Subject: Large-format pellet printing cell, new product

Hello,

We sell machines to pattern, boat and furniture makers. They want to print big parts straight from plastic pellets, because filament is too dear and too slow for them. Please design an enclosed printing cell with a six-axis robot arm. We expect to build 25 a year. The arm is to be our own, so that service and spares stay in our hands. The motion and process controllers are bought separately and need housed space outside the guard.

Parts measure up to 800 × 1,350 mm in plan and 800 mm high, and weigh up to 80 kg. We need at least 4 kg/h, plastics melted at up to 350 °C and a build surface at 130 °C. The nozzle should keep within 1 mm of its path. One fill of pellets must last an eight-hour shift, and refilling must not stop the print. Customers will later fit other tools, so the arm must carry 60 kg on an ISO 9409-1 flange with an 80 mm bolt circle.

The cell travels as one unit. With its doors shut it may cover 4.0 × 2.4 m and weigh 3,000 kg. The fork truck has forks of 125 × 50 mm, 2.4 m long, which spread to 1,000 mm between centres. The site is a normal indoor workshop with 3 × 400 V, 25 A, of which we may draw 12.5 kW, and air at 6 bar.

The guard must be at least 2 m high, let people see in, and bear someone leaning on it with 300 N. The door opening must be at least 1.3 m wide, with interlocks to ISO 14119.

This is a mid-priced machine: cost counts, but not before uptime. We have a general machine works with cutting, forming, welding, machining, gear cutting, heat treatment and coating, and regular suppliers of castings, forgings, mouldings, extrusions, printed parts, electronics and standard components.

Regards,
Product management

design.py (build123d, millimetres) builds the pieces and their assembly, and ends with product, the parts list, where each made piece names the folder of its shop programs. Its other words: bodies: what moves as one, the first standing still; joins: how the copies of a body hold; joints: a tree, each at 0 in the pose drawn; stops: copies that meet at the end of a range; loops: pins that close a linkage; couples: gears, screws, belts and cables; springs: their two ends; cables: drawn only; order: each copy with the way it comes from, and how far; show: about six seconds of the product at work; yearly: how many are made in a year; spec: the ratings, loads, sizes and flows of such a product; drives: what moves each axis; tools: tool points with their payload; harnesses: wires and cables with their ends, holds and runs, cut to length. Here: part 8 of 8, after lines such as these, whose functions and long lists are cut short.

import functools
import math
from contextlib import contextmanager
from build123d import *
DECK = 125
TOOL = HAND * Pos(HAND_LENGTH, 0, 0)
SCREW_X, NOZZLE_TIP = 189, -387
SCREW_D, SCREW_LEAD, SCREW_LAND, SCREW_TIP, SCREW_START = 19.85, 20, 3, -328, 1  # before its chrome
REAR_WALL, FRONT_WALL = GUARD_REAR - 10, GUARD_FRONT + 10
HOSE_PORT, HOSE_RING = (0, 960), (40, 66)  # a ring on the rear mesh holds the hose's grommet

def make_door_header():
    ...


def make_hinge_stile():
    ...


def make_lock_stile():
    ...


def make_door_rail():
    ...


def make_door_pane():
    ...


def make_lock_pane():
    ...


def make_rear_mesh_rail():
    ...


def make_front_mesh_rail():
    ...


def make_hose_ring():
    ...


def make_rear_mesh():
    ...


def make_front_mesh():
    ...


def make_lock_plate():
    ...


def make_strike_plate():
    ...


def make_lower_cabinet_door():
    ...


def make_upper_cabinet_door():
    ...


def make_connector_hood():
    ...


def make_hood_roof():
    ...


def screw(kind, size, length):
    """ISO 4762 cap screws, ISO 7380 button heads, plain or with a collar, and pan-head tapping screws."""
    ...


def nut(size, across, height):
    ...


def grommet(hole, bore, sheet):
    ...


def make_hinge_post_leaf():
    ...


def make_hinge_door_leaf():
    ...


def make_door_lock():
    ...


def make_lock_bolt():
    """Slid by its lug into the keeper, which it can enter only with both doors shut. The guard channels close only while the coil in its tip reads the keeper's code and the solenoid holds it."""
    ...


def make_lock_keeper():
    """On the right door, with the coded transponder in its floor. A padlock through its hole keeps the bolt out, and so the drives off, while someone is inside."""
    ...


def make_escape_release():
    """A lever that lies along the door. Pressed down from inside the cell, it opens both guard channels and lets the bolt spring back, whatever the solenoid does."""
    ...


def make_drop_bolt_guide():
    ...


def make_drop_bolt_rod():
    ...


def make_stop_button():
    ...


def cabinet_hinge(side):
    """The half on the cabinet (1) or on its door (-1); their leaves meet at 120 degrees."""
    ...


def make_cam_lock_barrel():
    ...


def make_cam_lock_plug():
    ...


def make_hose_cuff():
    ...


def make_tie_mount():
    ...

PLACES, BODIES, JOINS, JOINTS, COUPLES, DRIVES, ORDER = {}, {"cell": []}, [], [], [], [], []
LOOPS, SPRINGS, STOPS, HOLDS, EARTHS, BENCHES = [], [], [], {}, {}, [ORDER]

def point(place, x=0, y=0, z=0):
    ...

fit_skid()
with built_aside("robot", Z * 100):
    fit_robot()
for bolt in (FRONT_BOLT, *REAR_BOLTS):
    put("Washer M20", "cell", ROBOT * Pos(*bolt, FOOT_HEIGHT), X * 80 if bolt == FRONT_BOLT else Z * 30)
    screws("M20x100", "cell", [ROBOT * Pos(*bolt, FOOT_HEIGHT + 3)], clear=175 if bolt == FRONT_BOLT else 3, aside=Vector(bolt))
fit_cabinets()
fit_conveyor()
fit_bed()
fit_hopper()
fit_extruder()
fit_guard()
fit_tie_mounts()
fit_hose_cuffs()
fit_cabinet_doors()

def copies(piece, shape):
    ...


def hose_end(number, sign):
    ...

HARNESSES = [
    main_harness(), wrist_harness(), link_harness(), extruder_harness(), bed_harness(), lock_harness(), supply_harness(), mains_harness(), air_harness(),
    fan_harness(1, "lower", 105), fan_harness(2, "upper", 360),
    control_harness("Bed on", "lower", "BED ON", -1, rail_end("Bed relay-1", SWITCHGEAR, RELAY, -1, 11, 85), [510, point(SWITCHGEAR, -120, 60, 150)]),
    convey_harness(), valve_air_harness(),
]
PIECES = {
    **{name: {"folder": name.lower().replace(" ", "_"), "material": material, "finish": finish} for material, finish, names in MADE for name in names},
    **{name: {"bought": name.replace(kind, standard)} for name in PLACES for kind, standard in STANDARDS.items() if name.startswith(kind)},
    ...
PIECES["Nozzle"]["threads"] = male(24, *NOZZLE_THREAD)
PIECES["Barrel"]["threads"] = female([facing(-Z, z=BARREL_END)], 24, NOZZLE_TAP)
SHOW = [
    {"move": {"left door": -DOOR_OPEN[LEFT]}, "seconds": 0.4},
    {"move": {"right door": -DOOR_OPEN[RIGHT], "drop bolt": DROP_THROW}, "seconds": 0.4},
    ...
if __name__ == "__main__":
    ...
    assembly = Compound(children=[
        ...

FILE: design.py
        *copies("Front mesh rail", make_front_mesh_rail()),  # Front mesh rail
        *copies("Rear mesh rail", make_rear_mesh_rail()),  # Rear mesh rail
        *copies("Hose ring", make_hose_ring()),  # Hose ring
        *copies("Front mesh", make_front_mesh()),  # Front mesh
        *copies("Rear mesh", make_rear_mesh()),  # Rear mesh
        *copies("Grommet 40x32x1.5", grommet(40, 32, 1.5)),  # Grommet 40x32x1.5
        *copies("Door header", make_door_header()),  # Door header
        *copies("Hinge post leaf", make_hinge_post_leaf()),  # Hinge post leaf
        *copies("Hinge door leaf", make_hinge_door_leaf()),  # Hinge door leaf
        *copies("Button screw M5x16", screw("ISO7380", 5, 16)),  # Button screw M5x16
        *copies("Hinge stile", make_hinge_stile()),  # Hinge stile
        *copies("Door rail", make_door_rail()),  # Door rail
        *copies("Lock stile", make_lock_stile()),  # Lock stile
        *copies("Door pane", make_door_pane()),  # Door pane
        *copies("Lock pane", make_lock_pane()),  # Lock pane
        *copies("Strike plate", make_strike_plate()),  # Strike plate
        *copies("Lock keeper", make_lock_keeper()),  # Lock keeper
        *copies("Drop bolt rod", make_drop_bolt_rod()),  # Drop bolt rod
        *copies("Drop bolt guide", make_drop_bolt_guide()),  # Drop bolt guide
        *copies("Lock plate", make_lock_plate()),  # Lock plate
        *copies("Lock bolt", make_lock_bolt()),  # Lock bolt
        *copies("Door lock", make_door_lock()),  # Door lock
        *copies("Stop button", make_stop_button()),  # Stop button
        *copies("Escape release", make_escape_release()),  # Escape release
        *copies("Tie mount", make_tie_mount()),  # Tie mount
        *copies("Hose cuff", make_hose_cuff()),  # Hose cuff
        *copies("Lower cabinet door", make_lower_cabinet_door()),  # Lower cabinet door
        *copies("Connector hood", make_connector_hood()),  # Connector hood
        *copies("Hood roof", make_hood_roof()),  # Hood roof
        *copies("Cam lock barrel", make_cam_lock_barrel()),  # Cam lock barrel
        *copies("Cam lock nut", nut(19, 22, 3)),  # Cam lock nut
        *copies("Cam lock plug", make_cam_lock_plug()),  # Cam lock plug
        *copies("Cabinet hinge", cabinet_hinge(1)),  # Cabinet hinge
        *copies("Cabinet hinge leaf", cabinet_hinge(-1)),  # Cabinet hinge leaf
        *copies("Upper cabinet door", make_upper_cabinet_door()),  # Upper cabinet door
    ])

product = {
    "name": "Enclosed robotic additive manufacturing cell with a six-axis industrial robot arm",
    "yearly": 25,
    "pieces": PIECES,
    "bodies": BODIES,
    "joins": JOINS,
    "joints": JOINTS,
    "stops": STOPS,
    "loops": LOOPS,
    "couples": COUPLES,
    "springs": SPRINGS,
    "drives": DRIVES,
    "tools": [{"on": "Tool flange-1", "at": point(TOOL), "payload_kg": 60}],
    "harnesses": HARNESSES,
    # The site gives 3 x 400 V, 25 A through the lockable main isolator to the supply terminals (harness "Supply"), and air at 6 bar (harness "Conveying air")
    # Supply rails, all from the bought controllers in the two cabinets, which are left out with their cables to the base's sockets:
    #   drive bus 560 V: six drive modules, 10 A rated and 22 A peak on axes 1-3, 3.5 A and 7 A on axes 4-6, behind two contactors in series
    #   24 V 5 A: brakes through the brake contactor and the brake release board; measurement board, fused there at 0.5 A
    #   230 V: barrel heaters on a 6 A breaker, each through a solid-state relay
    #   48 V 20 A: screw motor, 10 A rated and 20 A peak, behind the same two contactors; 24 V 3 A: fans, head module, level sensor, conveyor valve, bed relay, guard lock
    # Motors 1-3 and their brakes: drive modules 1-3, Power socket-1, brake release board J2; resolvers: measurement board J2; harness "Axes 1-3"
    # Motors 4-6 and their brakes: drive modules 4-6, Power socket-2, brake release board J3; resolvers: measurement board J3; harness "Axes 4-6"
    # Measurement board J1: RS-485 to the axis computer, Round socket-1; harness "Measurement link"
    # Screw motor and head module (thermocouples, level sensor) on one CAN bus, heaters, fans: process controller, Round socket-2 and -3; harnesses "Axes 4-6" and "Extruder"
    # Conveyor valve, which the process controller opens while the level sensor calls, through the switch in the conveyor's lid: Terminal block-3; harness "Convey"
    # Cabinet fans: Terminal block-2 and -3; harnesses "Lower cabinet fan" and "Upper cabinet fan"
    # Bed mat: 230 V 13 A through the bed breaker and the bed relay, which the process controller switches by the mat's sensor; harnesses "Mains", "Bed" and "Bed on"
    # Guard lock (closed only with its bolt locked in the coded keeper) and stop button: two channels each, which drop the contactors and so cut the drives and set the brakes; harness "Door lock"
    "cables": [
        {"d": 25, "finish": "black rubber", "through": [hose_end(0, 1), ["cell", [-1045, -360, 775], [-0.6, 0.8, 0.25]], ["cell", [-1215, -40, 935], [-0.4, 0.7, 0.55]], ["cell", [-1295, 105, 1060], [-0.1, 0.8, 0.6]], hose_end(1, -1)]},
        {"d": 25, "finish": "black rubber", "through": [
            # 600 of slack hangs behind the rear wall and slides through its grommet; the bed's far corners draw 450 of it
            hose_end(2, 1), ["cell", [-872, 140, 1000], [0, -0.1, -1]], ["cell", [-838, 70, 770], [0.5, -0.87, 0]], ["cell", [-798, 2, 1000], [0.05, 0, 1]],
            ["cell", [REAR_WALL - 18, HOSE_PORT[0], DECK + HOSE_PORT[1]], [1, 0, 0]], ["cell", [-470, 45, 975], [1, 0.6, 0]], ["cell", [-455, 185, 1400], [0, 0.1, 1]],
            ["upper arm", [-390, 212, 1695], [1, 0, 0.6]], ["upper arm", HOLDS["hose"]["at"], HOLDS["hose"]["along"]], ["upper arm", [130, 60, 2035], [1, -0.4, 0.5]], ["upper arm", [384, 0, 2110], [1, 0, 0.25]],
            ["forearm", [715, 0, 2222], [1, 0, 0.5]], hose_end(3, -1)]},
    ],
    "order": ORDER,
    "show": SHOW,
    "spec": {
        "grams": 2250000,
        "volts": 400, "watts": 12500,
        "hot": {"Band heater-1": 250, "Band heater-2": 350, "Band heater-3": 350, "Heater mat-1": 130},  # the feed zone runs cooler, or the pellets would bridge
        "mates": [["Tool flange-1", "PCD 80"]],
        "flows": [{"of": "molten plastic", "bar": 100, "in": point(TOOL, SCREW_X, 0, SCREW_TIP - 3), "out": point(TOOL, SCREW_X, 0, NOZZLE_TIP + 1), "bore": 3}],
    },
}
